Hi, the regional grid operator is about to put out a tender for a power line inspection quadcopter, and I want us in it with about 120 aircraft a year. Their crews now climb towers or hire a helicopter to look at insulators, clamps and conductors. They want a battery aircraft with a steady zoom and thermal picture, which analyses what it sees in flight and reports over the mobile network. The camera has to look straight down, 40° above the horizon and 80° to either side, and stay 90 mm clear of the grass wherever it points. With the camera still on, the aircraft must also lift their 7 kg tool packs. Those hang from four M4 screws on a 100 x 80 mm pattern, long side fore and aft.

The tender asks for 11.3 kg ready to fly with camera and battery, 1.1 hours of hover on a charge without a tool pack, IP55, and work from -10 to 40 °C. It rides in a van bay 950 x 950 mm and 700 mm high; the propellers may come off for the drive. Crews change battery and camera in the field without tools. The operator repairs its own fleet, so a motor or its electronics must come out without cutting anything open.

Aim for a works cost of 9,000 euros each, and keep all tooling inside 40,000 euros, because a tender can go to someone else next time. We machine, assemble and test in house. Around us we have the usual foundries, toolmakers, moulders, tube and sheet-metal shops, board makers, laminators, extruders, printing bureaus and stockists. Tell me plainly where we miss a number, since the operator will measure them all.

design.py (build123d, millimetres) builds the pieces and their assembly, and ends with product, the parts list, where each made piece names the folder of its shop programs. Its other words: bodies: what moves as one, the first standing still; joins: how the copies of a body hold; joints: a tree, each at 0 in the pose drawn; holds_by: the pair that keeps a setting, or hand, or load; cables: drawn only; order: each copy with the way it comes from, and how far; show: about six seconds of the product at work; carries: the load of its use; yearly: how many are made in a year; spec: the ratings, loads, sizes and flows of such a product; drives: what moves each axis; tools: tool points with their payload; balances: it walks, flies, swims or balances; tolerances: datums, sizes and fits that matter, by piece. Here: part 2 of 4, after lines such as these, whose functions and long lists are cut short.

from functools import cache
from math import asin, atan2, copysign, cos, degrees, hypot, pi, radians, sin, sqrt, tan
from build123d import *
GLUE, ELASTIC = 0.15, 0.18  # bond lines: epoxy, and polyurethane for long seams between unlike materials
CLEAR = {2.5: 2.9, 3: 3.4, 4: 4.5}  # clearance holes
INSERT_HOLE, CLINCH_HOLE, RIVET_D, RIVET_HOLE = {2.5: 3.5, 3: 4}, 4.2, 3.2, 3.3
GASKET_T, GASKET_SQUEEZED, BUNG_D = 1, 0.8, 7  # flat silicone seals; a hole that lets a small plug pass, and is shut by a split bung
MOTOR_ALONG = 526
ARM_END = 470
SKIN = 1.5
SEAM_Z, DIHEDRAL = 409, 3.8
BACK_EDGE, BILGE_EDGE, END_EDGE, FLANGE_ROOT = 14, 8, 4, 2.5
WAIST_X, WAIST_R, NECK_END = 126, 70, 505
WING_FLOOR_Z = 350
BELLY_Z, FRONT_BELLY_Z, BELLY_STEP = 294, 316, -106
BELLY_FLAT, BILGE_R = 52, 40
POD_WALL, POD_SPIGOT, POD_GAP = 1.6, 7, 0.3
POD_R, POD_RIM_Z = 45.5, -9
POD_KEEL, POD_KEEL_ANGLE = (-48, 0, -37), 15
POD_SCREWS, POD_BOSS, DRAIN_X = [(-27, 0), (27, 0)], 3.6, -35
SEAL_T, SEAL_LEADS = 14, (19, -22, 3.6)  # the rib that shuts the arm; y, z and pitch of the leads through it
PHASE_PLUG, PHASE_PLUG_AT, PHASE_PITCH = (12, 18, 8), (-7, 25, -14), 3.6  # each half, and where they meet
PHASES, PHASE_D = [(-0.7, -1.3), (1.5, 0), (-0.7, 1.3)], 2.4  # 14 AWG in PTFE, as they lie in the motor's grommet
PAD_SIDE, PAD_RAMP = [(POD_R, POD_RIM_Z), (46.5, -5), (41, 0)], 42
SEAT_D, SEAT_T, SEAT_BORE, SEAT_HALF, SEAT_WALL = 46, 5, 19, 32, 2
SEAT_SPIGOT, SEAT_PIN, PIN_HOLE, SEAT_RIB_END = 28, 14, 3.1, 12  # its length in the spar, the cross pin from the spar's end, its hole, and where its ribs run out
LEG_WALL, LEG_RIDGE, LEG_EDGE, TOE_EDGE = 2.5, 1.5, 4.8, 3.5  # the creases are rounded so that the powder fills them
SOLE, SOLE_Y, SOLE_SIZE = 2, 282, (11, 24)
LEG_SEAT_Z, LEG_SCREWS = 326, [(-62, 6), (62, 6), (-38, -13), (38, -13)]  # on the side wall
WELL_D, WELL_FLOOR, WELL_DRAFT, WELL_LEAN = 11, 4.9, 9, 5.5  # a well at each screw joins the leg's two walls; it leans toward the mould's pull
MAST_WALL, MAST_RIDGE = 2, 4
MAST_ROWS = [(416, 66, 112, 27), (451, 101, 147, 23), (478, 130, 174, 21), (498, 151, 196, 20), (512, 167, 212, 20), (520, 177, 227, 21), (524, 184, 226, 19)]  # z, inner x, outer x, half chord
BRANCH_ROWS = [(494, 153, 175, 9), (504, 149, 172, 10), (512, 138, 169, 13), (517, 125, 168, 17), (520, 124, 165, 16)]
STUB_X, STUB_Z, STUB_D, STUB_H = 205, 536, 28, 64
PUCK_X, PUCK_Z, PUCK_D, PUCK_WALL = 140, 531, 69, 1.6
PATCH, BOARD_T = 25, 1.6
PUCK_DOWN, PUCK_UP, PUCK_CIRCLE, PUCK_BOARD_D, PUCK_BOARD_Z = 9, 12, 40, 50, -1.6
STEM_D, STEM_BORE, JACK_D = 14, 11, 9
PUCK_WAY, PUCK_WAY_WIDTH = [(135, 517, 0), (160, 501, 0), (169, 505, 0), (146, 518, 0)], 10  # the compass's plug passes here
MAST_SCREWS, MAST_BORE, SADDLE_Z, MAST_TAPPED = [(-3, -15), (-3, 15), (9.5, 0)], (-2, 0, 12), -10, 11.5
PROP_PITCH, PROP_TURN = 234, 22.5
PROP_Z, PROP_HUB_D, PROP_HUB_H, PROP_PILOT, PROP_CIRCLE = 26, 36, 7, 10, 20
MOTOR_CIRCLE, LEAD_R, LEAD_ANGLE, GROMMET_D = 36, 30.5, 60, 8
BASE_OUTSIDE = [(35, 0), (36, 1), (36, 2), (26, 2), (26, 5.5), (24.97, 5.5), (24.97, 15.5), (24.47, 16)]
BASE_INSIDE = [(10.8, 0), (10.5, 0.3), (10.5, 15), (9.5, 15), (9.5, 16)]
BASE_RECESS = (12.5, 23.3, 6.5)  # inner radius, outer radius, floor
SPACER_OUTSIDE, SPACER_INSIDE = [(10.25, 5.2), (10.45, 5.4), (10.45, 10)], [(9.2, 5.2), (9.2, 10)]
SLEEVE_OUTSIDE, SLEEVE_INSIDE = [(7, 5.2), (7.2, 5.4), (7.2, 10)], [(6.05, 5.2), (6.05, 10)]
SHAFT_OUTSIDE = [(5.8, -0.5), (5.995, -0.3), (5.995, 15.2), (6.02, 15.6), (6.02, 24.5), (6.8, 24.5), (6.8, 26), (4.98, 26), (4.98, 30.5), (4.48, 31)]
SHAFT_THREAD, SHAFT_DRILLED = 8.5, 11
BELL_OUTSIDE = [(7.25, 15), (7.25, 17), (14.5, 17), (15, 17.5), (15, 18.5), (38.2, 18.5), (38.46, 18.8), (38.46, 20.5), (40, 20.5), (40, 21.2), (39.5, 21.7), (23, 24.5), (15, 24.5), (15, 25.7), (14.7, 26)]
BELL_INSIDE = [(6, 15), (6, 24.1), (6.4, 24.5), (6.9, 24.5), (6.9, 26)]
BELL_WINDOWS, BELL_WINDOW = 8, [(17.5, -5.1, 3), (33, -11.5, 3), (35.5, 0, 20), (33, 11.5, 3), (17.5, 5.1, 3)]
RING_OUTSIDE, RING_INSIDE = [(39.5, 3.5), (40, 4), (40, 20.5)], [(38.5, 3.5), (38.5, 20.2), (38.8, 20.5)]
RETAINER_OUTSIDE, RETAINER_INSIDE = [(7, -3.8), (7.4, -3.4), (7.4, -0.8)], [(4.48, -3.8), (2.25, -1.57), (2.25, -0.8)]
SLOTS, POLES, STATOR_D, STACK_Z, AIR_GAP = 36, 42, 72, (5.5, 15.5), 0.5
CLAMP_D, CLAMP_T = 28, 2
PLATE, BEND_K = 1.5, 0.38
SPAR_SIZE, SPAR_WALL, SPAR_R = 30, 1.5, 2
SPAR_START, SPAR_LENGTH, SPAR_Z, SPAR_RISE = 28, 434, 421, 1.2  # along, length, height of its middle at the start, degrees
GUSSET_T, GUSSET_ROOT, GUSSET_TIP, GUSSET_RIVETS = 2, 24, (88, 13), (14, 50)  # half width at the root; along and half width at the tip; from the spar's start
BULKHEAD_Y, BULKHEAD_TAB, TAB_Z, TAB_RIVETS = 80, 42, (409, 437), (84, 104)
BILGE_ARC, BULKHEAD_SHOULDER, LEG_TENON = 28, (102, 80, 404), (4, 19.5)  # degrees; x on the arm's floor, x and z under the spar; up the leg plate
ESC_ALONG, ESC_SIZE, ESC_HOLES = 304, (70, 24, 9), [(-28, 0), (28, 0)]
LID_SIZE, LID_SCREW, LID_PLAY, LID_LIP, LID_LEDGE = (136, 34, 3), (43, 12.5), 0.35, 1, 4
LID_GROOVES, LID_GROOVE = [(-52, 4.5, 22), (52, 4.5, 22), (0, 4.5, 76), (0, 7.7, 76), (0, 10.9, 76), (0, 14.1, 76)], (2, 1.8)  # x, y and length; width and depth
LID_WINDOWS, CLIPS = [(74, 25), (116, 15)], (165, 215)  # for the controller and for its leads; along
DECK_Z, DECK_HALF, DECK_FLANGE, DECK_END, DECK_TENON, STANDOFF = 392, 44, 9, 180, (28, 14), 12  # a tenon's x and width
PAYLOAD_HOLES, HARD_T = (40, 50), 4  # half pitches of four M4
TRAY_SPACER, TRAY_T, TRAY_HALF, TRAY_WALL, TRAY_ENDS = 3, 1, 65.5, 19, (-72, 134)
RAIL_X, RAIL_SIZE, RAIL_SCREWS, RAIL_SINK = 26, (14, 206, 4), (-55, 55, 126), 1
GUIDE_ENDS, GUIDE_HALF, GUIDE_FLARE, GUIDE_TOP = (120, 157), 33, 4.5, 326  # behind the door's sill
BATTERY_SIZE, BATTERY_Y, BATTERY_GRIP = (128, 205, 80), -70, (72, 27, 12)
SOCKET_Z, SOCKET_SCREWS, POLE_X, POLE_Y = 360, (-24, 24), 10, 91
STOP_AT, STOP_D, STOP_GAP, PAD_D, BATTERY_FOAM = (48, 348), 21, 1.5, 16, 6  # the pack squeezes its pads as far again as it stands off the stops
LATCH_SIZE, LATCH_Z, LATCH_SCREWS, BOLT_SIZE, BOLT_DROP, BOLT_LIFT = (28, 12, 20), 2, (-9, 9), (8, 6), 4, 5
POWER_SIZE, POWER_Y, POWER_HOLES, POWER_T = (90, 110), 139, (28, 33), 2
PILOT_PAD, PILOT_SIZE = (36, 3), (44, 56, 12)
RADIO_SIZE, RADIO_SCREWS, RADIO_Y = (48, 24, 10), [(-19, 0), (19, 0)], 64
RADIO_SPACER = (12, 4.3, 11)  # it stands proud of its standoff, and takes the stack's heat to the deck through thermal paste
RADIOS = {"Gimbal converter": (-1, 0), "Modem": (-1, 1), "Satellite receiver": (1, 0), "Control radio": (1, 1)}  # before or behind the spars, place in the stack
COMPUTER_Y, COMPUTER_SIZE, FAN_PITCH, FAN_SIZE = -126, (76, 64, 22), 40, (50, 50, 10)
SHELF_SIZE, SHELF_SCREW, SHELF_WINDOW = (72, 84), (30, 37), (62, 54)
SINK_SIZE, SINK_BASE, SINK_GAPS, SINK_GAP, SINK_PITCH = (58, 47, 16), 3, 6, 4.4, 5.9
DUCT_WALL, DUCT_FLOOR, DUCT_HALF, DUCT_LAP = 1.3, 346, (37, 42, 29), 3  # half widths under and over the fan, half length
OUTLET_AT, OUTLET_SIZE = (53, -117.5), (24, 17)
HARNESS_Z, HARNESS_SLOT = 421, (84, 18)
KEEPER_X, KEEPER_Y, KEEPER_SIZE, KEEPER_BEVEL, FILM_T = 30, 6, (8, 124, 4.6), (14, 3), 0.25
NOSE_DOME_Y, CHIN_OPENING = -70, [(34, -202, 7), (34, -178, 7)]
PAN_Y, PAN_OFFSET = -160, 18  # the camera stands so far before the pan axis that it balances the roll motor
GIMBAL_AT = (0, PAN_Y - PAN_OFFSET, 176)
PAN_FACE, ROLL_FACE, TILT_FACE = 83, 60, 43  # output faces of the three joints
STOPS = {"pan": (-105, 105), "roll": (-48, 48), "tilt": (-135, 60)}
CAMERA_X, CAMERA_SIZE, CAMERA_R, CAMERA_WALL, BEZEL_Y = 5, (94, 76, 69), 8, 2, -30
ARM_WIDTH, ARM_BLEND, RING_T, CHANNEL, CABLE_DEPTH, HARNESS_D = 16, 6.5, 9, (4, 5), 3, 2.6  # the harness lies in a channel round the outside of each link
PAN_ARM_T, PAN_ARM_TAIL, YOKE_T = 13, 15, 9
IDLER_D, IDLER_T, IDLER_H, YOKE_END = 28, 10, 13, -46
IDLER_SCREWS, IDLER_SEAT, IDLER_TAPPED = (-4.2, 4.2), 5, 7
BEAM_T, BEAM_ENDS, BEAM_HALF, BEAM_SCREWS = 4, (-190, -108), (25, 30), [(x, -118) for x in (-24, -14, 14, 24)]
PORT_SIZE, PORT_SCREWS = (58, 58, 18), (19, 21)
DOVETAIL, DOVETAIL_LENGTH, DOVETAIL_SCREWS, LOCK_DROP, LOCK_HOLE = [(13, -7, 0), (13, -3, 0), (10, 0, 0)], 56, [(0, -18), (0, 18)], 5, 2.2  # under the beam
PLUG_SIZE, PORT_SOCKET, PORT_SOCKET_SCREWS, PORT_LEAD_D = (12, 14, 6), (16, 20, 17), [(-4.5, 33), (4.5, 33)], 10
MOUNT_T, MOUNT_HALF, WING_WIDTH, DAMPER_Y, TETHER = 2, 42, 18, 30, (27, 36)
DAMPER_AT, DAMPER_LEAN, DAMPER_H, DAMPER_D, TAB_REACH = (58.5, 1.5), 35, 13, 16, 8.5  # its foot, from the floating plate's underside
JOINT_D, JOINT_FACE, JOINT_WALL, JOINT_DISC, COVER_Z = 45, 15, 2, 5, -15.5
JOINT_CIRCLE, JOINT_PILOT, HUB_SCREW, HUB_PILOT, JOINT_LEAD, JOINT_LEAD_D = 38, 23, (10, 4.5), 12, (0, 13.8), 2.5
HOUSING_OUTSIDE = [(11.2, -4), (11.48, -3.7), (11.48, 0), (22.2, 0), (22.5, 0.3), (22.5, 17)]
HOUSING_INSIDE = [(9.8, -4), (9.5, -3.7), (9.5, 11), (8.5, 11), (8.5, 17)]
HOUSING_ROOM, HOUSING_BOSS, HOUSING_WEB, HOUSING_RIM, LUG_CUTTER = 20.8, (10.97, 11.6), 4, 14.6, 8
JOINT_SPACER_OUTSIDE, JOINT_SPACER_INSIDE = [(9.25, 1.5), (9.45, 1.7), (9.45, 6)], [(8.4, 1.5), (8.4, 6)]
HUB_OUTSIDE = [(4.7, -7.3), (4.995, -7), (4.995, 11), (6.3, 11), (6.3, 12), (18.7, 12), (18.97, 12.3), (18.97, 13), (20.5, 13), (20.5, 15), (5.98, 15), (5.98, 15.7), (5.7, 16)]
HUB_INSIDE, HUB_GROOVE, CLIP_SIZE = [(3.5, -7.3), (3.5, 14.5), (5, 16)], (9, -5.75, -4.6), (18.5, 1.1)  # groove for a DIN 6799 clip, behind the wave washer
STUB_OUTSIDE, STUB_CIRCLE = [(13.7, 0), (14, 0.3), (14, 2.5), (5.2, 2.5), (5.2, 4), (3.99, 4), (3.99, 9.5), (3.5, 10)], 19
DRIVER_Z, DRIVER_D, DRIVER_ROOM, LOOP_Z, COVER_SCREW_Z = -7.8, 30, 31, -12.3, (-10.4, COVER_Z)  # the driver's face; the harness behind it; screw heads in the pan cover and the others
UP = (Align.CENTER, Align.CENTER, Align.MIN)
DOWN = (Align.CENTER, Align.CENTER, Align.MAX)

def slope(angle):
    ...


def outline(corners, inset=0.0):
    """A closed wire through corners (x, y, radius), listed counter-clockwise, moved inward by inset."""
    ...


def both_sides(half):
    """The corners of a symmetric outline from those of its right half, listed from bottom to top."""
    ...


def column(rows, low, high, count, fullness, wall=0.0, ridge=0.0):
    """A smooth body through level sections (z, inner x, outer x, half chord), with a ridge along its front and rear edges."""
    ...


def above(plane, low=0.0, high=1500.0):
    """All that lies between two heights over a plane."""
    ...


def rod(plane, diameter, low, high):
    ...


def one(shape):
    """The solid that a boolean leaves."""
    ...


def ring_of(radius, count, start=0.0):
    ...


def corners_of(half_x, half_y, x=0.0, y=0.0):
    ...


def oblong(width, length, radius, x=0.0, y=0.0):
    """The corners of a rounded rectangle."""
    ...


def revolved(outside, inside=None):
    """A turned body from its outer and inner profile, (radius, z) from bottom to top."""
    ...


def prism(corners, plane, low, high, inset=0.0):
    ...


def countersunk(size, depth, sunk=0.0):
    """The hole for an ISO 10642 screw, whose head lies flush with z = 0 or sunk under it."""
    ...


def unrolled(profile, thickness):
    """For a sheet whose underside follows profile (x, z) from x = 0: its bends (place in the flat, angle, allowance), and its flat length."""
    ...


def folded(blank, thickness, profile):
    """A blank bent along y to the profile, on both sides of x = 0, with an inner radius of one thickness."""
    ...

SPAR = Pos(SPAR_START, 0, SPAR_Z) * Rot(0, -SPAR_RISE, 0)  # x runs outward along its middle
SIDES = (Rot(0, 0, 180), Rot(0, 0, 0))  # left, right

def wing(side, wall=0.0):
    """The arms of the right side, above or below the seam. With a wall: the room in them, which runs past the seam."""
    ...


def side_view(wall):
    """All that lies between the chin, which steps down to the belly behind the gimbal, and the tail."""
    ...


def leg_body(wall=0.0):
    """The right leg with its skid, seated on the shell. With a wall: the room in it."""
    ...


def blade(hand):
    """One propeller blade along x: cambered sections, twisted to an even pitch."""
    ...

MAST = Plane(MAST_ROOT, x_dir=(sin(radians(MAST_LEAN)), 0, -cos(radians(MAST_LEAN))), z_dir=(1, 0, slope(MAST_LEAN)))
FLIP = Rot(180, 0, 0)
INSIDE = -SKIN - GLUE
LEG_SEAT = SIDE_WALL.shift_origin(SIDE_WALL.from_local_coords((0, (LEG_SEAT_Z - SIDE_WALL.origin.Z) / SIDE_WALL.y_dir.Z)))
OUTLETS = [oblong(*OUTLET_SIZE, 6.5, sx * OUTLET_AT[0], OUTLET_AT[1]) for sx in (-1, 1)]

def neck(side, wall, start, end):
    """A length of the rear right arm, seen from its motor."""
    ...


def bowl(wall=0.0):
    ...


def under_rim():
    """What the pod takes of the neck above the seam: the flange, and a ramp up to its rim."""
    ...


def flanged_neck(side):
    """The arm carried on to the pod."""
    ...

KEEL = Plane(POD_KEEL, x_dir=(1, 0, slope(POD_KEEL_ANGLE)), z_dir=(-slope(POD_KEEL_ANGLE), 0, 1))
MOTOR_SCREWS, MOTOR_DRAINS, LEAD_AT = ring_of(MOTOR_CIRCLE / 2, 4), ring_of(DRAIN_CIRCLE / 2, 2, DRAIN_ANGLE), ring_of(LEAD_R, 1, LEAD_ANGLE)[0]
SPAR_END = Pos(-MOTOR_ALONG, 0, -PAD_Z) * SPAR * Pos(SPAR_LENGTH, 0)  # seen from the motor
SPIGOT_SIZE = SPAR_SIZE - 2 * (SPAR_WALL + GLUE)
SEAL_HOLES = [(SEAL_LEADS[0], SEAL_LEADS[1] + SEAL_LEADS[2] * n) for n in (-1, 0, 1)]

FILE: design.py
@cache
def make_pod(hand=1):
    """A cover that carries no load. Taken off downward, it lays the motor's screws and plug bare."""
    if hand < 0:
        with BuildPart() as part:
            add(make_pod(1).mirror(Plane.XZ))
        return part.part
    room = one(neck(-1, SKIN + GLUE + POD_WALL, ARM_END - 2, NECK_END - 5) + bowl(POD_WALL))
    with BuildPart() as part:
        add(flanged_neck(-1))
        add(one(flanged_neck(1) - neck(1, SKIN + GLUE + POD_WALL, ARM_END - 2, NECK_END)) & under_rim())
        add(bowl())
        add(one(room & above(KEEL, POD_WALL)), mode=Mode.SUBTRACT)
        with Locations((-POD_R, 0, POD_RIM_Z)):
            Box(16, SPAR_SIZE, 20, mode=Mode.SUBTRACT)
        with Locations([(x, y, -SEAT_T) for x, y in POD_SCREWS]):
            Cylinder(4.6, 32, align=DOWN)
            Cylinder(CLEAR[3] / 2, 32, align=DOWN, mode=Mode.SUBTRACT)
            with Locations((0, 0, -POD_BOSS)):
                Cylinder(3.2, 32, align=DOWN, mode=Mode.SUBTRACT)
        split(bisect_by=KEEL)
        with Locations((DRAIN_X, 0, POD_KEEL[2])):
            Cylinder(1.5, 20, mode=Mode.SUBTRACT)
    return part.part


def seat_plan(start, play=0.0):
    """The seat seen from above: a round under the motor on a bar that begins at start."""
    with BuildSketch(mode=Mode.PRIVATE) as plan:
        Circle(SEAT_D / 2 + play)
        add(Face(outline([(start, -SPIGOT_SIZE / 2, 0), (SEAT_HALF, -SPIGOT_SIZE / 2, 8), (SEAT_HALF, SPIGOT_SIZE / 2, 8), (start, SPIGOT_SIZE / 2, 0)], -play)))
        fillet(plan.vertices().filter_by(lambda v: abs(hypot(v.X, v.Y) - SEAT_D / 2 - play) < 0.01), 5.5)
    return plan.face()


def make_pod_pad(hand):
    """It is bonded into the upper skin and round the seat, and carries the motor's socket."""
    dip = Plane((-41, 0, -0.6), z_dir=(0.19, 0, 1))
    (length, width, height), (x, y, z) = PHASE_PLUG, PHASE_PLUG_AT
    with BuildPart() as part:
        add(one(flanged_neck(1) + neck(1, SKIN + GLUE, ARM_END - POD_SPIGOT, ARM_END + 2)))
        add(one(above(dip) & above(Plane.YZ, ARM_END - MOTOR_ALONG)), mode=Mode.SUBTRACT)
        add(neck(1, SKIN + GLUE + POD_WALL, ARM_END - POD_SPIGOT - 2, NECK_END), mode=Mode.SUBTRACT)
        add(under_rim(), mode=Mode.SUBTRACT)
        add(revolved(PAD_SIDE))
        add(revolved([(POD_R - POD_WALL, POD_RIM_Z - 1), (POD_R - POD_WALL, -5), (40, -POD_WALL)]), mode=Mode.SUBTRACT)
        if hand < 0:
            mirror(about=Plane.XZ, mode=Mode.REPLACE)
        with Locations(SPAR_END):
            Box(60, SPIGOT_SIZE + 0.6, SPIGOT_SIZE + 0.6, mode=Mode.SUBTRACT)
        with BuildSketch():
            add(seat_plan(-SEAT_HALF, GLUE))
            with Locations(LEAD_AT):  # the motor's plug passes here
                SlotOverall(width + 5, GROMMET_D + 3, rotation=LEAD_ANGLE + 90)
        extrude(amount=-SEAT_T, mode=Mode.SUBTRACT)
        with Locations((x - length / 2, y + 4, z + height / 2)):
            Box(length, width - 8, -z - height / 2 - 1, align=UP)
    return part.part


def make_arm_seal(hand):
    """A rib that is bonded round the spar's end and into both skins. The three leads are potted in its holes."""
    end = SPAR_START + SPAR_LENGTH - 1
    with BuildPart() as part:
        add([neck(side, SKIN + GLUE, end - SEAL_T, end) for side in (1, -1)])
        if hand < 0:
            mirror(about=Plane.XZ, mode=Mode.REPLACE)
        add(SPAR_END * prism(oblong(SPAR_SIZE, SPAR_SIZE, SPAR_R), Plane.YZ, -2 * SEAL_T, SEAL_T, -GLUE), mode=Mode.SUBTRACT)
        with BuildSketch(Plane.YZ):
            add(punch(SEAL_HOLES, PHASE_D + 0.2))
        extrude(amount=end - 2 * SEAL_T - MOTOR_ALONG, mode=Mode.SUBTRACT)
    return part.part


def on_spigot(along, side):
    """x and z of a place on the top (side 1) or the bottom (side -1) of the seat's spigot, from the spar's end."""
    place = (SPAR_END * Pos(along, 0, side * SPIGOT_SIZE / 2)).position
    return SPAR_END.position.X + along, place.Z


def seat_pockets():
    """The hollows in the seat's underside, each with its floor; the wall between them shuts the spar."""
    mouth, width = SPAR_END.position.X, SPIGOT_SIZE - 2 * SEAT_WALL
    return [(oblong(end - start, width, 5.5, (start + end) / 2), floor) for start, end, floor in ((mouth - SEAT_SPIGOT + SEAT_WALL, mouth - 3, -SEAT_T - 1), (mouth, SEAT_RIB_END + 12, -SEAT_T))]


def make_motor_seat():
    """It is bonded and pinned in the spar; two ribs run from its spigot to under the motor."""
    step = on_spigot(-SEAT_HALF - SPAR_END.position.X, 1)
    side = [on_spigot(-SEAT_SPIGOT, -1), on_spigot(0, -1), (SEAT_RIB_END, -SEAT_T), (SEAT_RIB_END, step[1]), step, on_spigot(-SEAT_SPIGOT, 1)]
    with BuildPart() as part:
        with BuildSketch(Plane.XZ):
            Polygon(*side, align=None)
        extrude(amount=SPIGOT_SIZE / 2, both=True)
        chamfer(part.edges().filter_by(Axis.Z).group_by(Axis.X)[0], 1)
        extrude(seat_plan(-SEAT_HALF), -SEAT_T)
        add([prism(pocket, Plane.XY, -2 * SPAR_SIZE, floor) for pocket, floor in seat_pockets()], mode=Mode.SUBTRACT)
        with BuildSketch():
            add(punch([(0, 0)], SEAT_BORE) + punch(MOTOR_SCREWS + MOTOR_DRAINS, CLEAR[4]) + punch(POD_SCREWS, 3))
        extrude(amount=-SEAT_T, mode=Mode.SUBTRACT)
        with Locations(SPAR_END * Pos(-SEAT_PIN, 0)):
            Cylinder(PIN_HOLE / 2, SPAR_SIZE, rotation=(90, 0, 0), mode=Mode.SUBTRACT)
    return part.part


def make_leg():
    with BuildPart() as part:
        add(leg_body())
        add(leg_body(LEG_WALL), mode=Mode.SUBTRACT)
        add([rod(Plane(LEG_SEAT.location * Pos(x, y)), CLEAR[4], -1, WELL_FLOOR + 1) for x, y in LEG_SCREWS], mode=Mode.SUBTRACT)
    return part.part


def make_sole():
    with BuildPart() as part:
        with BuildSketch():
            RectangleRounded(*SOLE_SIZE, 3)
        extrude(amount=SOLE)
    return part.part


def make_mast():
    """The right mast: a hollow blade with the stub's socket on top and a branch for the puck."""
    top, shelf = MAST_ROWS[-1][0], BRANCH_ROWS[-1][0]
    with BuildPart() as part:
        add(column(MAST_ROWS, MAST_ROWS[0][0], top, 19, 2.3, ridge=MAST_RIDGE))
        add(column(BRANCH_ROWS, BRANCH_ROWS[0][0], shelf, 10, 2.2))
        add(Solid.make_cone(17, 15.6, STUB_Z - top + 1, Plane((STUB_X, 0, top - 1))))
        add(column(MAST_ROWS, 460, top - 5, 12, 2.3, MAST_WALL), mode=Mode.SUBTRACT)
        add(wing(1, -GLUE), mode=Mode.SUBTRACT)
        split(bisect_by=Plane.XY.offset(SEAM_Z + 13))
        add(rod(Plane(MAST.location * Pos(*MAST_BORE[:2])), MAST_BORE[2], -8, 42), mode=Mode.SUBTRACT)
        add([rod(Plane(MAST.location * Pos(x, y)), INSERT_HOLE[3], -8, MAST_TAPPED) for x, y in MAST_SCREWS], mode=Mode.SUBTRACT)
        add(rod(Plane((STUB_X, 0, STUB_Z)), JACK_D + 2 * GLUE, -22, 1), mode=Mode.SUBTRACT)
        add(rod(Plane((PUCK_X, 0, shelf)), STEM_D + 0.6, -3.2, 1), mode=Mode.SUBTRACT)
        add(prism(PUCK_WAY, Plane.XZ, -PUCK_WAY_WIDTH / 2, PUCK_WAY_WIDTH / 2), mode=Mode.SUBTRACT)
    return part.part


def make_mast_saddle():
    """The hard point under a mast, in the plane of its root."""
    with BuildPart() as part:
        with BuildSketch(Plane.XY.offset(SADDLE_Z)):
            with Locations((0.5, 0)):
                RectangleRounded(27, 44, 6)
            with Locations(MAST_BORE[:2]):
                Circle(MAST_BORE[2] / 2, mode=Mode.SUBTRACT)
            with Locations(MAST_SCREWS):
                Circle(CLEAR[3] / 2, mode=Mode.SUBTRACT)
        extrude(amount=14)
        add(MAST.location.inverse() * wing(1, SKIN + GLUE), mode=Mode.INTERSECT)
    return part.part


def lentil(height, wall=0.0):
    """Half of the puck's body, up or down from z = 0."""
    with BuildPart() as part:
        with BuildSketch(Plane.XZ):
            Ellipse(PUCK_D / 2 - wall, abs(height) - wall)
            Rectangle(PUCK_D, 2 * abs(height), align=(Align.MIN, Align.MIN if height > 0 else Align.MAX), mode=Mode.INTERSECT)
        revolve(axis=Axis.Z)
    return part.part


PUCK_SCREWS = ring_of(PUCK_CIRCLE / 2, 3, 180)


def make_puck_base():
    with BuildPart() as part:
        add(lentil(-PUCK_DOWN))
        add(lentil(-PUCK_DOWN, PUCK_WALL + 0.4), mode=Mode.SUBTRACT)
        with Locations([(x, y, PUCK_BOARD_Z) for x, y in PUCK_SCREWS]):
            Cylinder(3.6, 4.6, align=DOWN)
            Cylinder(1.25, 9, align=DOWN, mode=Mode.SUBTRACT)
        with Locations([(x, y, PUCK_BOARD_Z - 2.5) for x, y in PUCK_SCREWS]):
            Cylinder(2.4, 9, align=DOWN, mode=Mode.SUBTRACT)
        split(bisect_by=Plane.XY.offset(0.6 - PUCK_DOWN))
        Cylinder(STEM_D / 2 + 0.3, 30, mode=Mode.SUBTRACT)
    return part.part


def make_puck_cap():
    with BuildPart() as part:
        add(lentil(PUCK_UP))
        add(lentil(PUCK_UP, PUCK_WALL), mode=Mode.SUBTRACT)
        with Locations(PUCK_SCREWS):
            Cylinder(2.8, 8.8, align=UP)
            Cylinder(0.85, 6.5, align=UP, mode=Mode.SUBTRACT)
    return part.part


def make_puck_stem():
    """z = 0 on the mast's branch. The compass's plug stands in its bore."""
    rise = PUCK_Z + 0.6 - PUCK_DOWN - BRANCH_ROWS[-1][0]
    with BuildPart() as part:
        add(revolved([(STEM_D / 2, -2.8), (STEM_D / 2, 0), (10.5, 0), (13, rise), (STEM_D / 2, rise), (STEM_D / 2, rise + 1.6)], [(STEM_BORE / 2, -2.8), (STEM_BORE / 2, rise + 1.6)]))
    return part.part


def make_compass_board():
    with BuildPart() as part:
        with BuildSketch():
            Circle(PUCK_BOARD_D / 2)
            with Locations(PUCK_SCREWS):
                Circle(1.35, mode=Mode.SUBTRACT)
        extrude(amount=BOARD_T)
    return part.part


# ---------------------------------------------------------------- rotor motor

PROP_SCREWS = ring_of(PROP_CIRCLE / 2, 4, 45)


def make_motor_base():
    inner, outer, floor = BASE_RECESS
    with BuildPart() as part:
        add(revolved(BASE_OUTSIDE, BASE_INSIDE))
        with BuildSketch(Plane.XY.offset(floor)):
            Circle(outer)
            Circle(inner, mode=Mode.SUBTRACT)
        extrude(amount=10, mode=Mode.SUBTRACT)
        with Locations(MOTOR_SCREWS):
            Cylinder(2, 20, mode=Mode.SUBTRACT)
        with Locations(MOTOR_DRAINS):
            Cylinder(CLEAR[4] / 2, 20, mode=Mode.SUBTRACT)
        with Locations(LEAD_AT):
            Cylinder(GROMMET_D / 2, 10, mode=Mode.SUBTRACT)
    return part.part


def make_bearing_spacer():
    with BuildPart() as part:
        add(revolved(SPACER_OUTSIDE, SPACER_INSIDE))
    return part.part


def make_shaft_spacer():
    with BuildPart() as part:
        add(revolved(SLEEVE_OUTSIDE, SLEEVE_INSIDE))
    return part.part


def make_motor_shaft():
    end = SHAFT_OUTSIDE[0][1]
    with BuildPart() as part:
        add(revolved(SHAFT_OUTSIDE))
        add(revolved([(2, end), (2, end + SHAFT_THREAD), (1.65, end + SHAFT_THREAD), (1.65, end + SHAFT_DRILLED), (0.01, end + SHAFT_DRILLED + 0.6)]), mode=Mode.SUBTRACT)
    return part.part


def make_motor_bell():
    with BuildPart() as part:
        add(revolved(BELL_OUTSIDE, BELL_INSIDE))
        with BuildSketch():
            with PolarLocations(0, BELL_WINDOWS):
                add(Face(outline(BELL_WINDOW)))
            with Locations(PROP_SCREWS):
                Circle(1.5)
        extrude(amount=30, mode=Mode.SUBTRACT)
    return part.part


def make_rotor_ring():
    with BuildPart() as part:
        add(revolved(RING_OUTSIDE, RING_INSIDE))
    return part.part


def make_retainer():
    with BuildPart() as part:
        add(revolved(RETAINER_OUTSIDE, RETAINER_INSIDE))
    return part.part


def make_clamp_plate():
    with BuildPart() as part:
        with BuildSketch():
            Circle(CLAMP_D / 2)
            Circle(4, mode=Mode.SUBTRACT)
            with Locations(PROP_SCREWS):
                Circle(CLEAR[3] / 2, mode=Mode.SUBTRACT)
        extrude(amount=CLAMP_T)
    return part.part


def make_stator(bore, diameter, stack, slots, end_turn):
    """A laminated stator with a coil on each tooth."""
    low, high = stack
    coil_in, coil_out = bore / 2 + 2.2, diameter / 2 - 1.2
    with BuildPart() as part:
        with BuildSketch(Plane.XY.offset(low)):
            Circle(diameter / 2)
            Circle(bore / 2, mode=Mode.SUBTRACT)
            with PolarLocations(diameter / 2, slots, 180 / slots):
                Rectangle(2.2, 1.4, mode=Mode.SUBTRACT)
        extrude(amount=high - low)
        with BuildSketch(Plane.XY.offset(low - end_turn)):
            with PolarLocations((coil_in + coil_out) / 2, slots):
                Rectangle(coil_out - coil_in, 0.9 * 2 * pi * coil_in / slots)
        extrude(amount=high - low + 2 * end_turn)
    return part.part


def make_magnets():
    """The poles in their spacing cage."""
    inner = STATOR_D / 2 + AIR_GAP
    with BuildPart() as part:
        with BuildSketch(Plane.XY.offset(STACK_Z[0] - 1)):
            Circle(RING_INSIDE[0][0] - 0.03)
            Circle(inner, mode=Mode.SUBTRACT)
            with PolarLocations(inner, POLES):
                Rectangle(2.6, 0.9, mode=Mode.SUBTRACT)
        extrude(amount=STACK_Z[1] - STACK_Z[0] + 2)
    return part.part


def make_propeller(hand):
    """Blades along x."""
    with BuildPart() as part:
        Cylinder(PROP_HUB_D / 2, PROP_HUB_H, align=UP)
        with PolarLocations(0, 2):
            add(blade(hand))
        with BuildSketch():
            Circle(PROP_PILOT / 2)
            with PolarLocations(PROP_CIRCLE / 2, 4, -hand * PROP_TURN):
                Circle(1.6)
        extrude(amount=PROP_HUB_H, mode=Mode.SUBTRACT)
    return part.part


# ---------------------------------------------------------------- frame and electronics

BULKHEAD_BEND = BULKHEAD_Y - (SPAR_SIZE / 2 + GLUE) * sqrt(2)
BULKHEAD_FOLD = [(0, 0), (BULKHEAD_BEND, 0), (BULKHEAD_BEND + BULKHEAD_TAB / sqrt(2), BULKHEAD_TAB / sqrt(2))]
DECK_FOLD = [(0, 0), (DECK_HALF, 0), (DECK_HALF, DECK_FLANGE)]
TRAY_FOLD = [(0, 0), (TRAY_HALF, 0), (TRAY_HALF, TRAY_WALL)]
TRAY_Z, POWER_Z, FAN_Z = BELLY_Z - INSIDE + HARD_T + TRAY_SPACER, DECK_Z + STANDOFF, DECK_Z - SINK_SIZE[2]
RAIL_Y, BATTERY_Z, BATTERY_END = sum(TRAY_ENDS) / 2, TRAY_Z + TRAY_T + RAIL_SIZE[2], BATTERY_Y + BATTERY_SIZE[1]
POWER_POSTS, RADIO_POSTS = corners_of(*POWER_HOLES, 0, POWER_Y), corners_of(RADIO_SCREWS[1][0], RADIO_Y)
RAIL_POSTS = [(sx * RAIL_X, y) for y in RAIL_SCREWS for sx in (-1, 1)]  # four in the payload plate, two in the guide
SHELF_SCREWS, LID_SCREWS = corners_of(*SHELF_SCREW), corners_of(*LID_SCREW)
RADIO_Z = DECK_Z + PLATE + RADIO_SPACER[2]
RADIO_PLACES = {name: Pos(0, end * RADIO_Y, RADIO_Z + level * RADIO_SIZE[2]) for name, (end, level) in RADIOS.items()}
FAN_LEAD = Plane((0, COMPUTER_Y - DUCT_HALF[2], FAN_Z - 3), z_dir=(0, -1, 0))
STOP_H = BULKHEAD_Y + BATTERY_Y - STOP_GAP
PAD_FLOOR = STOP_H + 2 * STOP_GAP - BATTERY_FOAM


def punch(points, diameter):
    """Discs for round holes, to be added to the sketch in hand or cut from it."""
    return [Pos(x, y) * Face(Wire.make_circle(diameter / 2)) for x, y in points]


def gusset_blank():
    reach, half = GUSSET_TIP
    arm = [(GUSSET_ROOT, -GUSSET_ROOT, 4), (reach, -half, 6), (reach, half, 6)]
    corners = [(*tuple(Vector(x, y).rotate(Axis.Z, 90 * k))[:2], radius) for k in range(4) for x, y, radius in arm]
    with BuildSketch(mode=Mode.PRIVATE) as blank:
        add(Face(outline(corners)))
        add(punch([hole for x in GUSSET_RIVETS for hole in ring_of(SPAR_START + x, 4)], RIVET_HOLE), mode=Mode.SUBTRACT)
    return blank.face()


def make_gusset():
    """One over and one under the spars, bonded and riveted, make them a cross. Its arms are set up to the spars' rise."""
    reach = GUSSET_TIP[0] + 1
    rise = (reach - SPAR_START) * slope(SPAR_RISE)
    under = [(-reach, rise), (-SPAR_START, 0), (SPAR_START, 0), (reach, rise)]
    with BuildPart() as part:
        with BuildSketch(Plane.XZ, Plane.YZ):
            Polygon(*under, *((x, z + GUSSET_T) for x, z in reversed(under)), align=None)
        extrude(amount=SPAR_START - 0.5, both=True)
        extrude(gusset_blank(), 3 * GUSSET_T, mode=Mode.INTERSECT)
    return part.part


def on_side_wall(up, depth=INSIDE):
    """x and z of a place inside the right wall, measured up it from the leg's seat."""
    place = LEG_SEAT.from_local_coords((0, up, depth))
    return place.X, place.Z


def bilge():
    """The corners of the right bilge, inside the shell."""
    radius, (x0, z0), (x1, z1) = BILGE_R + INSIDE, on_side_wall(0), on_side_wall(-10)
    x, z, lean = BELLY_FLAT + radius * slope(BILGE_ARC / 2), BELLY_Z - INSIDE, (x1 - x0) / (z1 - z0)
    run = (x0 + lean * (z - z0) - x) / (1 - lean * slope(BILGE_ARC))
    return [(x, z, radius), (x + run, z + run * slope(BILGE_ARC), BILGE_EDGE + INSIDE)]


def bulkhead_blank(front):
    """x across, y the height over the floor. Its tabs are riveted to the spars, and the leg plates' tenons lie in its notches; deck and battery pass through the rear one."""
    reach, floor = unrolled(BULKHEAD_FOLD, PLATE)[1], WING_FLOOR_Z - INSIDE
    tab_end = (BULKHEAD_Y + BULKHEAD_BEND) / sqrt(2) + BULKHEAD_TAB
    (foot_x, shoulder_x, shoulder_z), low, high, relief = BULKHEAD_SHOULDER, LEG_TENON[0] - 0.1, LEG_TENON[1] + 0.1, BULKHEAD_BEND - 4.5
    notch = [(*on_side_wall(up, INSIDE - depth), 0) for up, depth in ((low, 0), (low, HARD_T + 0.1), (high, HARD_T + 0.1), (high, 0))]
    shoulder = [(on_side_wall((floor - LEG_SEAT_Z) / LEG_SEAT.y_dir.Z)[0] - 0.1, floor + 0.5, 7), (foot_x, floor, 4), (shoulder_x, shoulder_z, 8)]
    tab = [(relief, shoulder_z, 2), (relief, TAB_Z[0], 2), (reach, TAB_Z[0], 4), (reach, TAB_Z[1], 4)]
    rivets = [(SPAR * Pos(x, 0)).position for x in TAB_RIVETS]
    with BuildSketch(mode=Mode.PRIVATE) as blank:
        add(Face(outline(both_sides([*bilge(), *notch, *shoulder, *tab]))))
        add(punch([(sx * (reach - tab_end + at.X), at.Z) for sx in (-1, 1) for at in rivets], RIVET_HOLE), mode=Mode.SUBTRACT)
        add(punch([(0, BELLY_Z - INSIDE)], 5), mode=Mode.SUBTRACT)  # water runs through to the drain
        with Locations((0, HARNESS_Z)):
            SlotOverall(*HARNESS_SLOT, mode=Mode.SUBTRACT)
        if front:
            add(punch([(x, SOCKET_Z) for x in SOCKET_SCREWS], CLEAR[3]) + punch([(sx * STOP_AT[0], STOP_AT[1]) for sx in (-1, 1)], 6.3), mode=Mode.SUBTRACT)
            add([Face(outline(window)) for sx in (-1, 1) for window in (oblong(54, 28, 8, sx * 33, 320), oblong(50, 13, 6, sx * 40, 379))], mode=Mode.SUBTRACT)
            with Locations([(sx * DECK_TENON[0], DECK_Z + PLATE / 2) for sx in (-1, 1)]):
                Rectangle(DECK_TENON[1] + 0.2, PLATE + 0.2, mode=Mode.SUBTRACT)
        else:
            ledge, side, under, over = DECK_HALF - 7, DECK_HALF + GLUE, DECK_Z - 0.1, DECK_Z + DECK_FLANGE + 0.1
            add(Face(outline(both_sides([(TRAY_HALF + 0.5, TRAY_Z, 2), (TRAY_HALF + 0.5, DECK_Z - 3, 6), (ledge, DECK_Z - 3, 0), (ledge, under, 0), (side, under, 0), (side, over, 0), (side - 6, over, 0),
                                         (side - 10, POWER_Z + 2, 3)]))), mode=Mode.SUBTRACT)
    return blank.face()


def make_bulkhead(front):
    blank, under_tabs = bulkhead_blank(front), Plane((0, BULKHEAD_SHOULDER[2] + 2.5, 0), z_dir=(0, 1, 0))
    with BuildPart() as part:
        extrude(blank.split(under_tabs, Keep.BOTTOM), PLATE, dir=(0, 0, 1))
        add(folded(blank.split(under_tabs, Keep.TOP), PLATE, BULKHEAD_FOLD))
    return part.part

def make_lid_frame():
    """Its lip sets it in the opening in an arm's floor, where it is bonded. The controller passes with its leads plugged."""
    length, width, _ = LID_SIZE
    with BuildPart() as part:
        with BuildSketch():
            SlotOverall(length + 2 * LID_LEDGE, width + 2 * LID_LEDGE)
            for window in LID_WINDOWS:
                RectangleRounded(*window, 2, mode=Mode.SUBTRACT)
        extrude(amount=2.8)
        with BuildSketch():
            SlotOverall(length + 2 * (LID_PLAY + LID_LIP), width + 2 * (LID_PLAY + LID_LIP))
            SlotOverall(length + 2 * LID_PLAY, width + 2 * LID_PLAY, mode=Mode.SUBTRACT)
        extrude(amount=-1.2)
        with Locations(LID_SCREWS):
            Cylinder(3.7, 6, align=UP)
            Cylinder(INSERT_HOLE[2.5] / 2, 5, align=UP, mode=Mode.SUBTRACT)
    return part.part


def make_controller_lid():
    """A speed controller lies flat on it, and its ribs give the heat to the rotor's wash. Its outside is up."""
    with BuildPart() as part:
        with BuildSketch():
            SlotOverall(*LID_SIZE[:2])
        extrude(amount=LID_SIZE[2])
        with BuildSketch(Plane.XY.offset(LID_SIZE[2])):
            for x, y, length in LID_GROOVES:
                with Locations((x, -y), (x, y)):
                    SlotOverall(length, LID_GROOVE[0])
        extrude(amount=-LID_GROOVE[1], mode=Mode.SUBTRACT)
        add([Pos(x, y, LID_SIZE[2]) * countersunk(2.5, 4) for x, y in LID_SCREWS + ESC_HOLES], mode=Mode.SUBTRACT)
    return part.part


def make_lid_gasket():
    """The lid's seal and the controller's thermal pad."""
    with BuildPart() as part:
        with BuildSketch():
            SlotOverall(*LID_SIZE[:2])
            add(punch(LID_SCREWS + ESC_HOLES, CLEAR[2.5]), mode=Mode.SUBTRACT)
        extrude(amount=GASKET_T)
    return part.part


def keeper_face():
    """The face of a keeper, bevelled at both ends: x along it, y up."""
    half, (run, rise) = KEEPER_SIZE[1] / 2, KEEPER_BEVEL
    return [(-half, rise), (run - half, 0), (half - run, 0), (half, rise)]


def make_battery_keeper():
    """Squeezed by half a millimetre, it presses the pack onto its rails. It lies on its side."""
    width, length, height = KEEPER_SIZE
    with BuildPart() as part:
        with BuildSketch():
            Polygon(*keeper_face(), (length / 2, height), (-length / 2, height), align=None)
        extrude(amount=width / 2, both=True)
    return part.part


def make_keeper_film():
    with BuildPart() as part:
        with BuildSketch():
            Polygon(*((x, y - FILM_T) for x, y in keeper_face()), *reversed(keeper_face()), align=None)
        extrude(amount=KEEPER_SIZE[0] / 2, both=True)
    return part.part


def make_battery_stop():
    """On the front bulkhead: it holds a pad, and stops the pack before the socket bottoms."""
    with BuildPart() as part:
        add(revolved([(2.6, -PLATE), (3, 0.4 - PLATE), (3, 0), (STOP_D / 2, 0), (STOP_D / 2, STOP_H)]))
        with Locations((0, 0, PAD_FLOOR)):
            Cylinder(PAD_D / 2 + 0.5, BATTERY_FOAM, align=UP, mode=Mode.SUBTRACT)
    return part.part


def make_battery_pad():
    """It presses the pack back against its latch."""
    with BuildPart() as part:
        with BuildSketch():
            Circle(PAD_D / 2)
        extrude(amount=BATTERY_FOAM)
    return part.part


def make_battery_guide():
    """A ramp from under the door's sill and two flared cheeks lead the pack onto the tray; the latch's bolt drops into its notch."""
    (front, rear), step, crest, low = GUIDE_ENDS, BATTERY_END + 0.5, BATTERY_Z, BELLY_Z - INSIDE
    half, catch = TRAY_HALF - TRAY_T - 0.1, BATTERY_END + (LATCH_SIZE[1] + BOLT_SIZE[1]) / 2
    ramp = [(front, low), (rear, low), (rear, crest - 4), (catch + 2, crest), (step + 4, crest), (step, crest - 1.2), (step, TRAY_Z), (front, TRAY_Z)]
    with BuildPart() as part:
        add(prism(both_sides([*bilge(), (*on_side_wall(-18), 0), (half + GUIDE_FLARE + 1.5, GUIDE_TOP, 0)]), Plane.XZ, -rear, -step))
        add(prism(both_sides([(half, front, 0), (half, step + 4, 0), (half + GUIDE_FLARE, rear, 0)]), Plane.XY, TRAY_Z, GUIDE_TOP), mode=Mode.SUBTRACT)
        add(prism(oblong(2 * half - 8, 80, 0, 0, rear), Plane.XY, low + 5, GUIDE_TOP), mode=Mode.SUBTRACT)
        with BuildSketch(Plane.YZ):
            Polygon(*ramp, align=None)
        extrude(amount=GUIDE_HALF, both=True)
        add(side_view(1 - INSIDE), mode=Mode.INTERSECT)
        with Locations((0, catch, TRAY_Z)):
            Box(BOLT_SIZE[0] + 2, LATCH_SIZE[1], LATCH_SIZE[2], align=(Align.CENTER, Align.MAX, Align.MIN), mode=Mode.SUBTRACT)
        add([rod(Plane((x, y, low)), INSERT_HOLE[3], 0, TRAY_Z - low) for x, y in RAIL_POSTS[4:]], mode=Mode.SUBTRACT)
        add(rod(Plane((-half - 4, step, GUIDE_TOP - 6), z_dir=(0, 1, 0)), 2.5, 0, 20), mode=Mode.SUBTRACT)  # for the door's cord
    return part.part


def deck_blank():
    """It lies on ledges in the rear bulkhead, and its tenons go into the front one."""
    reach = unrolled(DECK_FOLD, PLATE)[1]
    with BuildSketch() as blank:
        add(Face(outline(both_sides([(reach, -BULKHEAD_Y, 2), (reach, DECK_END, 4)]))))
        with Locations([(sx * DECK_TENON[0], -BULKHEAD_Y) for sx in (-1, 1)]):
            RectangleRounded(DECK_TENON[1], 4 * PLATE, 1)
        add([Face(outline(window)) for window in (oblong(22, 56, 6, 0, -BULKHEAD_Y), oblong(48, 92, 10, 0, 4), oblong(42, 88, 10, 0, POWER_Y - 11))], mode=Mode.SUBTRACT)
        add(punch(POWER_POSTS + RADIO_POSTS, CLINCH_HOLE), mode=Mode.SUBTRACT)
    return blank.face()


def make_deck():
    with BuildPart() as part:
        add(folded(deck_blank(), PLATE, DECK_FOLD))
    return part.part


def duct_rooms(wall=0.0):
    """The duct's inlet room under the fan, its room round the heat sink, and the shafts down to the outlets, each grown by wall."""
    (narrow, wide, half), floor, fan, roof = DUCT_HALF, DUCT_FLOOR + DUCT_WALL, FAN_Z - FAN_SIZE[2] - 0.3, DECK_Z - GASKET_SQUEEZED - DUCT_WALL
    front, rear, (x, y), (width, length) = CHIN_OPENING[0][1] - 8, COMPUTER_Y + half, OUTLET_AT, OUTLET_SIZE
    arch = [(x - width / 2, fan + 3, 4), (x - width / 2, BELLY_Z, 0), (x + width / 2, BELLY_Z, 0), (x + width / 2, roof, 18)]
    return [prism(both_sides([(narrow, front, 4), (narrow, rear, 4)]), Plane.XY, floor - wall, fan - DUCT_WALL + wall, -wall),
            prism(oblong(2 * wide, 2 * half, 4, 0, COMPUTER_Y), Plane.XY, fan - wall, roof + wall, -wall),
            prism(both_sides(arch), Plane.XZ, -y - length / 2 - wall, -y + length / 2 + wall, -wall)]


def make_air_duct():
    """It is bonded round the openings in chin and belly, so that cooling air and rain pass through it and never reach the dry bay. The computer's shelf is its lid."""
    top = DECK_Z - GASKET_SQUEEZED
    with BuildPart() as part:
        add(duct_rooms(DUCT_WALL))
        for plan, lap in ((both_sides(CHIN_OPENING), DUCT_LAP + 4), *((outlet, DUCT_LAP + DUCT_WALL) for outlet in OUTLETS)):
            add(one(prism(plan, Plane.XY, BELLY_Z, top, -lap) - side_view(DUCT_WALL - INSIDE)))
        add(prism(oblong(*SHELF_SIZE, 5, 0, COMPUTER_Y), Plane.XY, top - 3, top))
        with Locations([(x, y + COMPUTER_Y, top) for x, y in SHELF_SCREWS]):
            Cylinder(4.2, 8, align=DOWN)
            Cylinder(INSERT_HOLE[3] / 2, 6.5, align=DOWN, mode=Mode.SUBTRACT)
        add(duct_rooms(), mode=Mode.SUBTRACT)
        add(prism(oblong(*SHELF_WINDOW, 2, 0, COMPUTER_Y), Plane.XY, FAN_Z, DECK_Z), mode=Mode.SUBTRACT)
        add(rod(Plane((0, COMPUTER_Y, FAN_Z)), FAN_SIZE[0] - 3, -20, 0), mode=Mode.SUBTRACT)
        with Locations([(x, y, FAN_Z) for x, y in corners_of(FAN_PITCH / 2, FAN_PITCH / 2, 0, COMPUTER_Y)]):
            Cylinder(3.2, 20, align=DOWN, mode=Mode.SUBTRACT)
        add(rod(FAN_LEAD, BUNG_D, -1, 3), mode=Mode.SUBTRACT)
        add(side_view(-INSIDE), mode=Mode.INTERSECT)
    return part.part


def make_shelf():
    """Computer, heat sink and fan come out through the hatch with it."""
    with BuildPart() as part:
        with BuildSketch():
            RectangleRounded(*SHELF_SIZE, 5)
            add(punch(SHELF_SCREWS + corners_of(FAN_PITCH / 2, FAN_PITCH / 2), CLEAR[3]), mode=Mode.SUBTRACT)
        extrude(amount=PLATE)
    return part.part


def make_duct_gasket():
    with BuildPart() as part:
        with BuildSketch():
            RectangleRounded(*SHELF_SIZE, 5)
            RectangleRounded(SHELF_WINDOW[0], SHELF_WINDOW[1] + 10, 2, mode=Mode.SUBTRACT)
            add(punch(SHELF_SCREWS, CLEAR[3]), mode=Mode.SUBTRACT)
        extrude(amount=GASKET_T)
    return part.part


def tray_blank():
    with BuildSketch() as blank:
        with Locations((0, RAIL_Y)):
            RectangleRounded(2 * unrolled(TRAY_FOLD, TRAY_T)[1], TRAY_ENDS[1] - TRAY_ENDS[0], 5)
            with GridLocations(0, 96, 1, 2):
                SlotOverall(84, 32, rotation=90, mode=Mode.SUBTRACT)
            with GridLocations(94, 96, 2, 2):
                SlotOverall(84, 22, rotation=90, mode=Mode.SUBTRACT)
        add(punch(RAIL_POSTS, CLEAR[3]), mode=Mode.SUBTRACT)
    return blank.face()


def make_battery_tray():
    with BuildPart() as part:
        add(folded(tray_blank(), TRAY_T, TRAY_FOLD))
    return part.part


def make_battery_rail():
    with BuildPart() as part:
        with BuildSketch():
            with Locations((0, RAIL_Y)):
                RectangleRounded(*RAIL_SIZE[:2], 5)
        extrude(amount=RAIL_SIZE[2])
        add([Pos(0, y, RAIL_SIZE[2]) * countersunk(3, 5, RAIL_SINK) for y in RAIL_SCREWS], mode=Mode.SUBTRACT)
    return part.part


def make_payload_plate():
    with BuildPart() as part:
        with BuildSketch():
            RectangleRounded(2 * PAYLOAD_HOLES[0] + 18, 2 * RAIL_SCREWS[1] + 24, 8)
            with GridLocations(0, 46, 1, 2):
                RectangleRounded(72, 34, 10, mode=Mode.SUBTRACT)
            add(punch(corners_of(*PAYLOAD_HOLES), 4) + punch(RAIL_POSTS[:4], 3), mode=Mode.SUBTRACT)
        extrude(amount=HARD_T)
    return part.part


def make_leg_plate():
    """Its tenons set it between the bulkheads, and pass the leg's load to them."""
    (low, high), tip = LEG_TENON, BULKHEAD_Y + 2 * PLATE
    with BuildPart() as part:
        with BuildSketch():
            add(Face(outline(both_sides([(LEG_SCREWS[3][0] + 6, -high, 5), (BULKHEAD_Y, low - 4, 2), (BULKHEAD_Y, low, 0), (tip, low, 1), (tip, high, 1)]))))
            add(Face(outline(both_sides([(26, -12, 5), (56, 12, 3)]))), mode=Mode.SUBTRACT)
            add(punch(LEG_SCREWS, 4), mode=Mode.SUBTRACT)
        extrude(amount=HARD_T)
    return part.part


def make_gimbal_plate():
    with BuildPart() as part:
        with BuildSketch():
            RectangleRounded(2 * BEAM_HALF[1] + 6, 17, 4)
            add(punch([(x, 0) for x, _ in BEAM_SCREWS], 4) + punch([(0, 0)], PORT_LEAD_D), mode=Mode.SUBTRACT)
        extrude(amount=HARD_T)
    return part.part


def make_power_board():
    with BuildPart() as part:
        with BuildSketch():
            RectangleRounded(*POWER_SIZE, 3)
            add(punch(corners_of(*POWER_HOLES), 3.2), mode=Mode.SUBTRACT)
        extrude(amount=POWER_T)
    return part.part


def make_pilot_pad():
    with BuildPart() as part:
        with BuildSketch():
            RectangleRounded(PILOT_PAD[0], PILOT_PAD[0], 4)
        extrude(amount=PILOT_PAD[1])
    return part.part


SINK_SLOTS = [SINK_PITCH * (k - (SINK_GAPS - 1) / 2) for k in range(SINK_GAPS)]


def make_heat_sink():
    """Its fins point to +z."""
    with BuildPart() as part:
        Box(*SINK_SIZE, align=UP)
        with Locations([(0, y, SINK_BASE) for y in SINK_SLOTS]):
            Box(SINK_SIZE[0], SINK_GAP, SINK_SIZE[2], align=UP, mode=Mode.SUBTRACT)
        with GridLocations(FAN_PITCH, FAN_PITCH, 2, 2):
            Cylinder(CLEAR[3] / 2, SINK_SIZE[2], align=UP, mode=Mode.SUBTRACT)
    return part.part


# ---------------------------------------------------------------- gimbal

JOINTS = {"pan": Plane((0, PAN_OFFSET, PAN_FACE + JOINT_FACE), (0, 1, 0), (0, 0, -1)),  # x points to where the cable enters, z to the output
          "roll": Plane((0, ROLL_FACE + JOINT_FACE, 0), (0, 0, 1), (0, -1, 0)),
          "tilt": Plane((TILT_FACE + JOINT_FACE, 0, 0), (0, 1, 0), (-1, 0, 0))}
JOINT_SCREWS, COVER_SCREWS = ring_of(JOINT_CIRCLE / 2, 3, 30), ring_of(JOINT_CIRCLE / 2, 3, 90)
HUB_SCREWS, STUB_SCREWS = corners_of(*HUB_SCREW), ring_of(STUB_CIRCLE / 2, 2, 90)
CAMERA_LEFT = CAMERA_X - CAMERA_SIZE[0] / 2
IDLER = Plane((CAMERA_LEFT, 0, 0), (0, 1, 0), (-1, 0, 0))
FLOAT_Z = GIMBAL_AT[2] + PAN_FACE + JOINT_FACE
BRACKET_Z = FRONT_BELLY_Z - BEAM_T - PORT_SIZE[2] - MOUNT_T
LUG_R = (HOUSING_ROOM + JOINT_D / 2) / 2
ARM_ANGLE = degrees(asin(ARM_WIDTH / 2 / HOUSING_ROOM))  # half of what a link covers of a housing's rim
PAN_LUG, JOINT_LUG = 180 - STOPS["pan"][1] - ARM_ANGLE, 90 - STOPS["roll"][1] - ARM_ANGLE  # half angles of the stop lugs
PAN_LINK = (PAN_ARM_T, PAN_ARM_TAIL, ROLL_FACE + JOINT_FACE - PAN_OFFSET, PAN_FACE)  # thickness, tail behind the hub, reach to the next housing's back, drop to its axis
YOKE_LINK = (YOKE_T, -YOKE_END, TILT_FACE + JOINT_FACE, ROLL_FACE)
PLUG_AT = (0, 23 + PLUG_SIZE[1] / 2, -9 - PLUG_SIZE[2] / 2)  # from under the beam, on the pan axis
IDLER_HOLES = [(ROLL_FACE - YOKE_T / 2, y) for y in IDLER_SCREWS]


def wing_fold(root_x, root_rise, seat_x, seat_z):
    """A mount plate's underside: flat to root_x, up at root_rise, then down to a tab whose middle is the seat."""
    lean = radians(DAMPER_LEAN)
    knee = (seat_z + seat_x * tan(lean) + root_x * slope(root_rise)) / (slope(root_rise) + tan(lean))
    return [(0, 0), (root_x, 0), (knee, (knee - root_x) * slope(root_rise)), (seat_x + TAB_REACH * cos(lean), seat_z - TAB_REACH * sin(lean))]


def along_damper(height):
    return DAMPER_AT[0] + height * sin(radians(DAMPER_LEAN)), DAMPER_AT[1] + height * cos(radians(DAMPER_LEAN))


FLOAT_FOLD = wing_fold(34, 26, *along_damper(-MOUNT_T))
BRACKET_FOLD = wing_fold(34, 9, along_damper(DAMPER_H)[0], along_damper(DAMPER_H)[1] + FLOAT_Z - BRACKET_Z)
DAMPERS = [Pos(0, PAN_Y, FLOAT_Z) * side * Pos(DAMPER_AT[0], y, DAMPER_AT[1]) * Rot(0, DAMPER_LEAN, 0) for side in SIDES for y in (-DAMPER_Y, DAMPER_Y)]


def mount_blank(fold):
    """A plate with four wings, each drilled for a damper."""
    reach, root, half = unrolled(fold, MOUNT_T)[1], 30, WING_WIDTH / 2
    wing_of = lambda y: [(root, y - half, 0), (reach, y - half, 7), (reach, y + half, 7), (root, y + half, 0)]
    with BuildSketch() as blank:
        RectangleRounded(2 * root + 2, 2 * MOUNT_HALF, 2)
        with PolarLocations(0, 2):
            add([Face(outline(wing_of(y))) for y in (-DAMPER_Y, DAMPER_Y)])
        add(punch(corners_of(reach - TAB_REACH, DAMPER_Y), CLEAR[3]), mode=Mode.SUBTRACT)
    return blank.face()


def bracket_blank():
    with BuildSketch() as blank:
        add(mount_blank(BRACKET_FOLD))
        add(punch(corners_of(*PORT_SCREWS), CLEAR[3]) + punch(corners_of(*TETHER)[2:], 5.5), mode=Mode.SUBTRACT)
    return blank.face()


def from_above(points):
    """Places on the pan joint, as the floating plate has them."""
    return [tuple(JOINTS["pan"].from_local_coords(p) - JOINTS["pan"].origin)[:2] for p in points]


def float_blank():
    with BuildSketch() as blank:
        add(mount_blank(FLOAT_FOLD))
        add(punch([(0, 0)], JOINT_PILOT + 0.2) + punch(corners_of(*TETHER)[2:], 3.1), mode=Mode.SUBTRACT)
        SlotOverall(DRIVER_ROOM / 2, 2 * JOINT_LEAD_D, align=(Align.MIN, Align.CENTER), mode=Mode.SUBTRACT)  # a notch for the motor's lead
    return blank.face()


def make_damper_bracket():
    with BuildPart() as part:
        add(folded(bracket_blank(), MOUNT_T, BRACKET_FOLD))
    return part.part


def make_floating_plate():
    with BuildPart() as part:
        add(folded(float_blank(), MOUNT_T, FLOAT_FOLD))
        add([Pos(x, y, MOUNT_T) * countersunk(2.5, 3) for x, y in from_above(JOINT_SCREWS)], mode=Mode.SUBTRACT)
        with Locations(from_above(COVER_SCREWS)):
            Cylinder(1.25, MOUNT_T, align=UP, mode=Mode.SUBTRACT)
    return part.part


def make_gimbal_beam():
    """About the pan axis. It stays on the aircraft, with the dovetail and the socket."""
    (front, rear), (narrow, wide), row = (y - PAN_Y for y in BEAM_ENDS), BEAM_HALF, BEAM_SCREWS[0][1] - PAN_Y
    with BuildPart() as part:
        with BuildSketch():
            add(Face(outline(both_sides([(narrow, front, 6), (narrow, row - 18, 6), (wide, row - 8, 6), (wide, rear, 4)]))))
            add(punch([(x, row) for x, _ in BEAM_SCREWS], CLEAR[4]) + punch([(0, row)], PORT_LEAD_D), mode=Mode.SUBTRACT)
        extrude(amount=BEAM_T)
        add([Pos(x, y) * FLIP * countersunk(3, BEAM_T + 1) for x, y in corners_of(*PORT_SCREWS)[:2]], mode=Mode.SUBTRACT)
        add([Pos(x, y, BEAM_T) * countersunk(3, BEAM_T + 1) for x, y in DOVETAIL_SCREWS + PORT_SOCKET_SCREWS], mode=Mode.SUBTRACT)
    return part.part


def make_dovetail():
    """z = 0 under the beam. The lock screw's tip enters the hole in its side."""
    with BuildPart() as part:
        add(prism(both_sides(DOVETAIL), Plane.XZ, -DOVETAIL_LENGTH / 2, DOVETAIL_LENGTH / 2))
        with Locations(DOVETAIL_SCREWS):
            Cylinder(1.5, 20, mode=Mode.SUBTRACT)
        with Locations((0, 0, -LOCK_DROP)):
            Cylinder(LOCK_HOLE / 2, 2 * DOVETAIL[0][0], rotation=(0, 90, 0), mode=Mode.SUBTRACT)
    return part.part


def make_gimbal_port():
    """The gimbal's quick release: it slides aft on the dovetail until its plug is home, and a thumb screw locks it. It houses the gimbal's controller."""
    width, length, height = PORT_SIZE
    groove = lambda y, play: Plane.XZ.offset(-y) * outline(both_sides([(x, height + z, r) for x, z, r in DOVETAIL]), -play)
    with BuildPart() as part:
        Box(*PORT_SIZE, align=UP)
        fillet(part.edges().filter_by(Axis.Z), 5)
        add(Solid.make_loft([groove(-length / 2, 0.15), groove(length / 2 - 3, 0.15), groove(length / 2, 0.9)], ruled=True), mode=Mode.SUBTRACT)
        Box(28, length - 5, height - 9, align=UP, mode=Mode.SUBTRACT)
        with GridLocations(42, 0, 2, 1):
            Box(10, 28, height - 10, align=UP, mode=Mode.SUBTRACT)
        with Locations(corners_of(*PORT_SCREWS)):
            Cylinder(INSERT_HOLE[3] / 2, 7.5, align=UP, mode=Mode.SUBTRACT)
        with Locations((0, length / 2, height - 9)):
            Box(PLUG_SIZE[0] + 0.3, 8, PLUG_SIZE[2] + 0.3, align=DOWN, mode=Mode.SUBTRACT)
        with Locations((-10.5, length / 2, 0)):  # the controller's lead
            Box(HARNESS_D + 0.4, 8, 7.5, align=UP, mode=Mode.SUBTRACT)
        lock = Plane((width / 2, 0, height - LOCK_DROP), z_dir=(1, 0, 0))
        add([rod(lock, CLEAR[3], -width / 2 + 12, 0), rod(lock, INSERT_HOLE[3], -7.5, 0)], mode=Mode.SUBTRACT)
    return part.part


def lug_cut(lug):
    """Where the middle of the cutter that lowers a housing's rim stops, to each side."""
    return 180 - lug - degrees(LUG_CUTTER / 2 / LUG_R)


def make_joint_housing(lug):
    """The lug that is left on its rim is the joint's stop."""
    boss_r, boss_z = HOUSING_BOSS
    with BuildPart() as part:
        add(revolved(HOUSING_OUTSIDE, HOUSING_INSIDE))
        add(revolved([(HOUSING_ROOM, HOUSING_WEB), (HOUSING_ROOM, 18)], [(boss_r, HOUSING_WEB), (boss_r, boss_z), (1, boss_z), (1, 18)]), mode=Mode.SUBTRACT)
        with BuildSketch(Plane.XY.offset(HOUSING_RIM)):
            SlotArc(Edge.make_circle(LUG_R, Plane.XY, -lug_cut(lug), lug_cut(lug)), LUG_CUTTER)
        extrude(amount=4, dir=(0, 0, 1), mode=Mode.SUBTRACT)
        with BuildSketch():
            add(punch(JOINT_SCREWS, 2.5) + punch([JOINT_LEAD], JOINT_LEAD_D))
        extrude(amount=HOUSING_WEB, mode=Mode.SUBTRACT)
    return part.part


def make_joint_spacer():
    with BuildPart() as part:
        add(revolved(JOINT_SPACER_OUTSIDE, JOINT_SPACER_INSIDE))
    return part.part


def make_joint_hub():
    root, low, high = HUB_GROOVE
    with BuildPart() as part:
        add(revolved(HUB_OUTSIDE, HUB_INSIDE))
        add(revolved([(6, low), (6, high)], [(root / 2, low), (root / 2, high)]), mode=Mode.SUBTRACT)
        with BuildSketch(Plane.XY.offset(11)):
            add(punch(HUB_SCREWS, 2.5))
        extrude(amount=5, mode=Mode.SUBTRACT)
    return part.part


def cover_body(carrier, screws_z):
    """A joint's cover, which lies on a gasket behind a carrier of that thickness."""
    with BuildPart() as part:
        add(revolved([(JOINT_D / 2 - 0.4, COVER_Z), (JOINT_D / 2, COVER_Z + 0.4), (JOINT_D / 2, -carrier - GASKET_SQUEEZED)]))
        add(rod(Plane.XY, DRIVER_ROOM, COVER_Z + 1.4, 0), mode=Mode.SUBTRACT)
        add([Pos(x, y, screws_z) * FLIP * countersunk(2.5, 10) for x, y in COVER_SCREWS], mode=Mode.SUBTRACT)
    return part.part


PAN_ENTRY = Plane((DRIVER_ROOM / 2, 0, DRIVER_Z - BOARD_T / 2), z_dir=(1, 0, 0))


def make_pan_cover():
    with BuildPart() as part:
        add(cover_body(MOUNT_T, COVER_SCREW_Z[0]))
        add(rod(PAN_ENTRY, BUNG_D, -1, 8), mode=Mode.SUBTRACT)
        with Locations([(x, y, COVER_SCREW_Z[0] - 1) for x, y in COVER_SCREWS]):
            Cylinder(2.8, 7, align=DOWN, mode=Mode.SUBTRACT)
    return part.part


def make_joint_cover():
    with BuildPart() as part:
        add(cover_body(RING_T, COVER_SCREW_Z[1]))
    return part.part


def make_cover_gasket():
    with BuildPart() as part:
        with BuildSketch():
            Circle(JOINT_D / 2)
            add(punch([(0, 0)], DRIVER_ROOM) + punch(COVER_SCREWS, CLEAR[2.5]), mode=Mode.SUBTRACT)
        extrude(amount=GASKET_T)
    return part.part
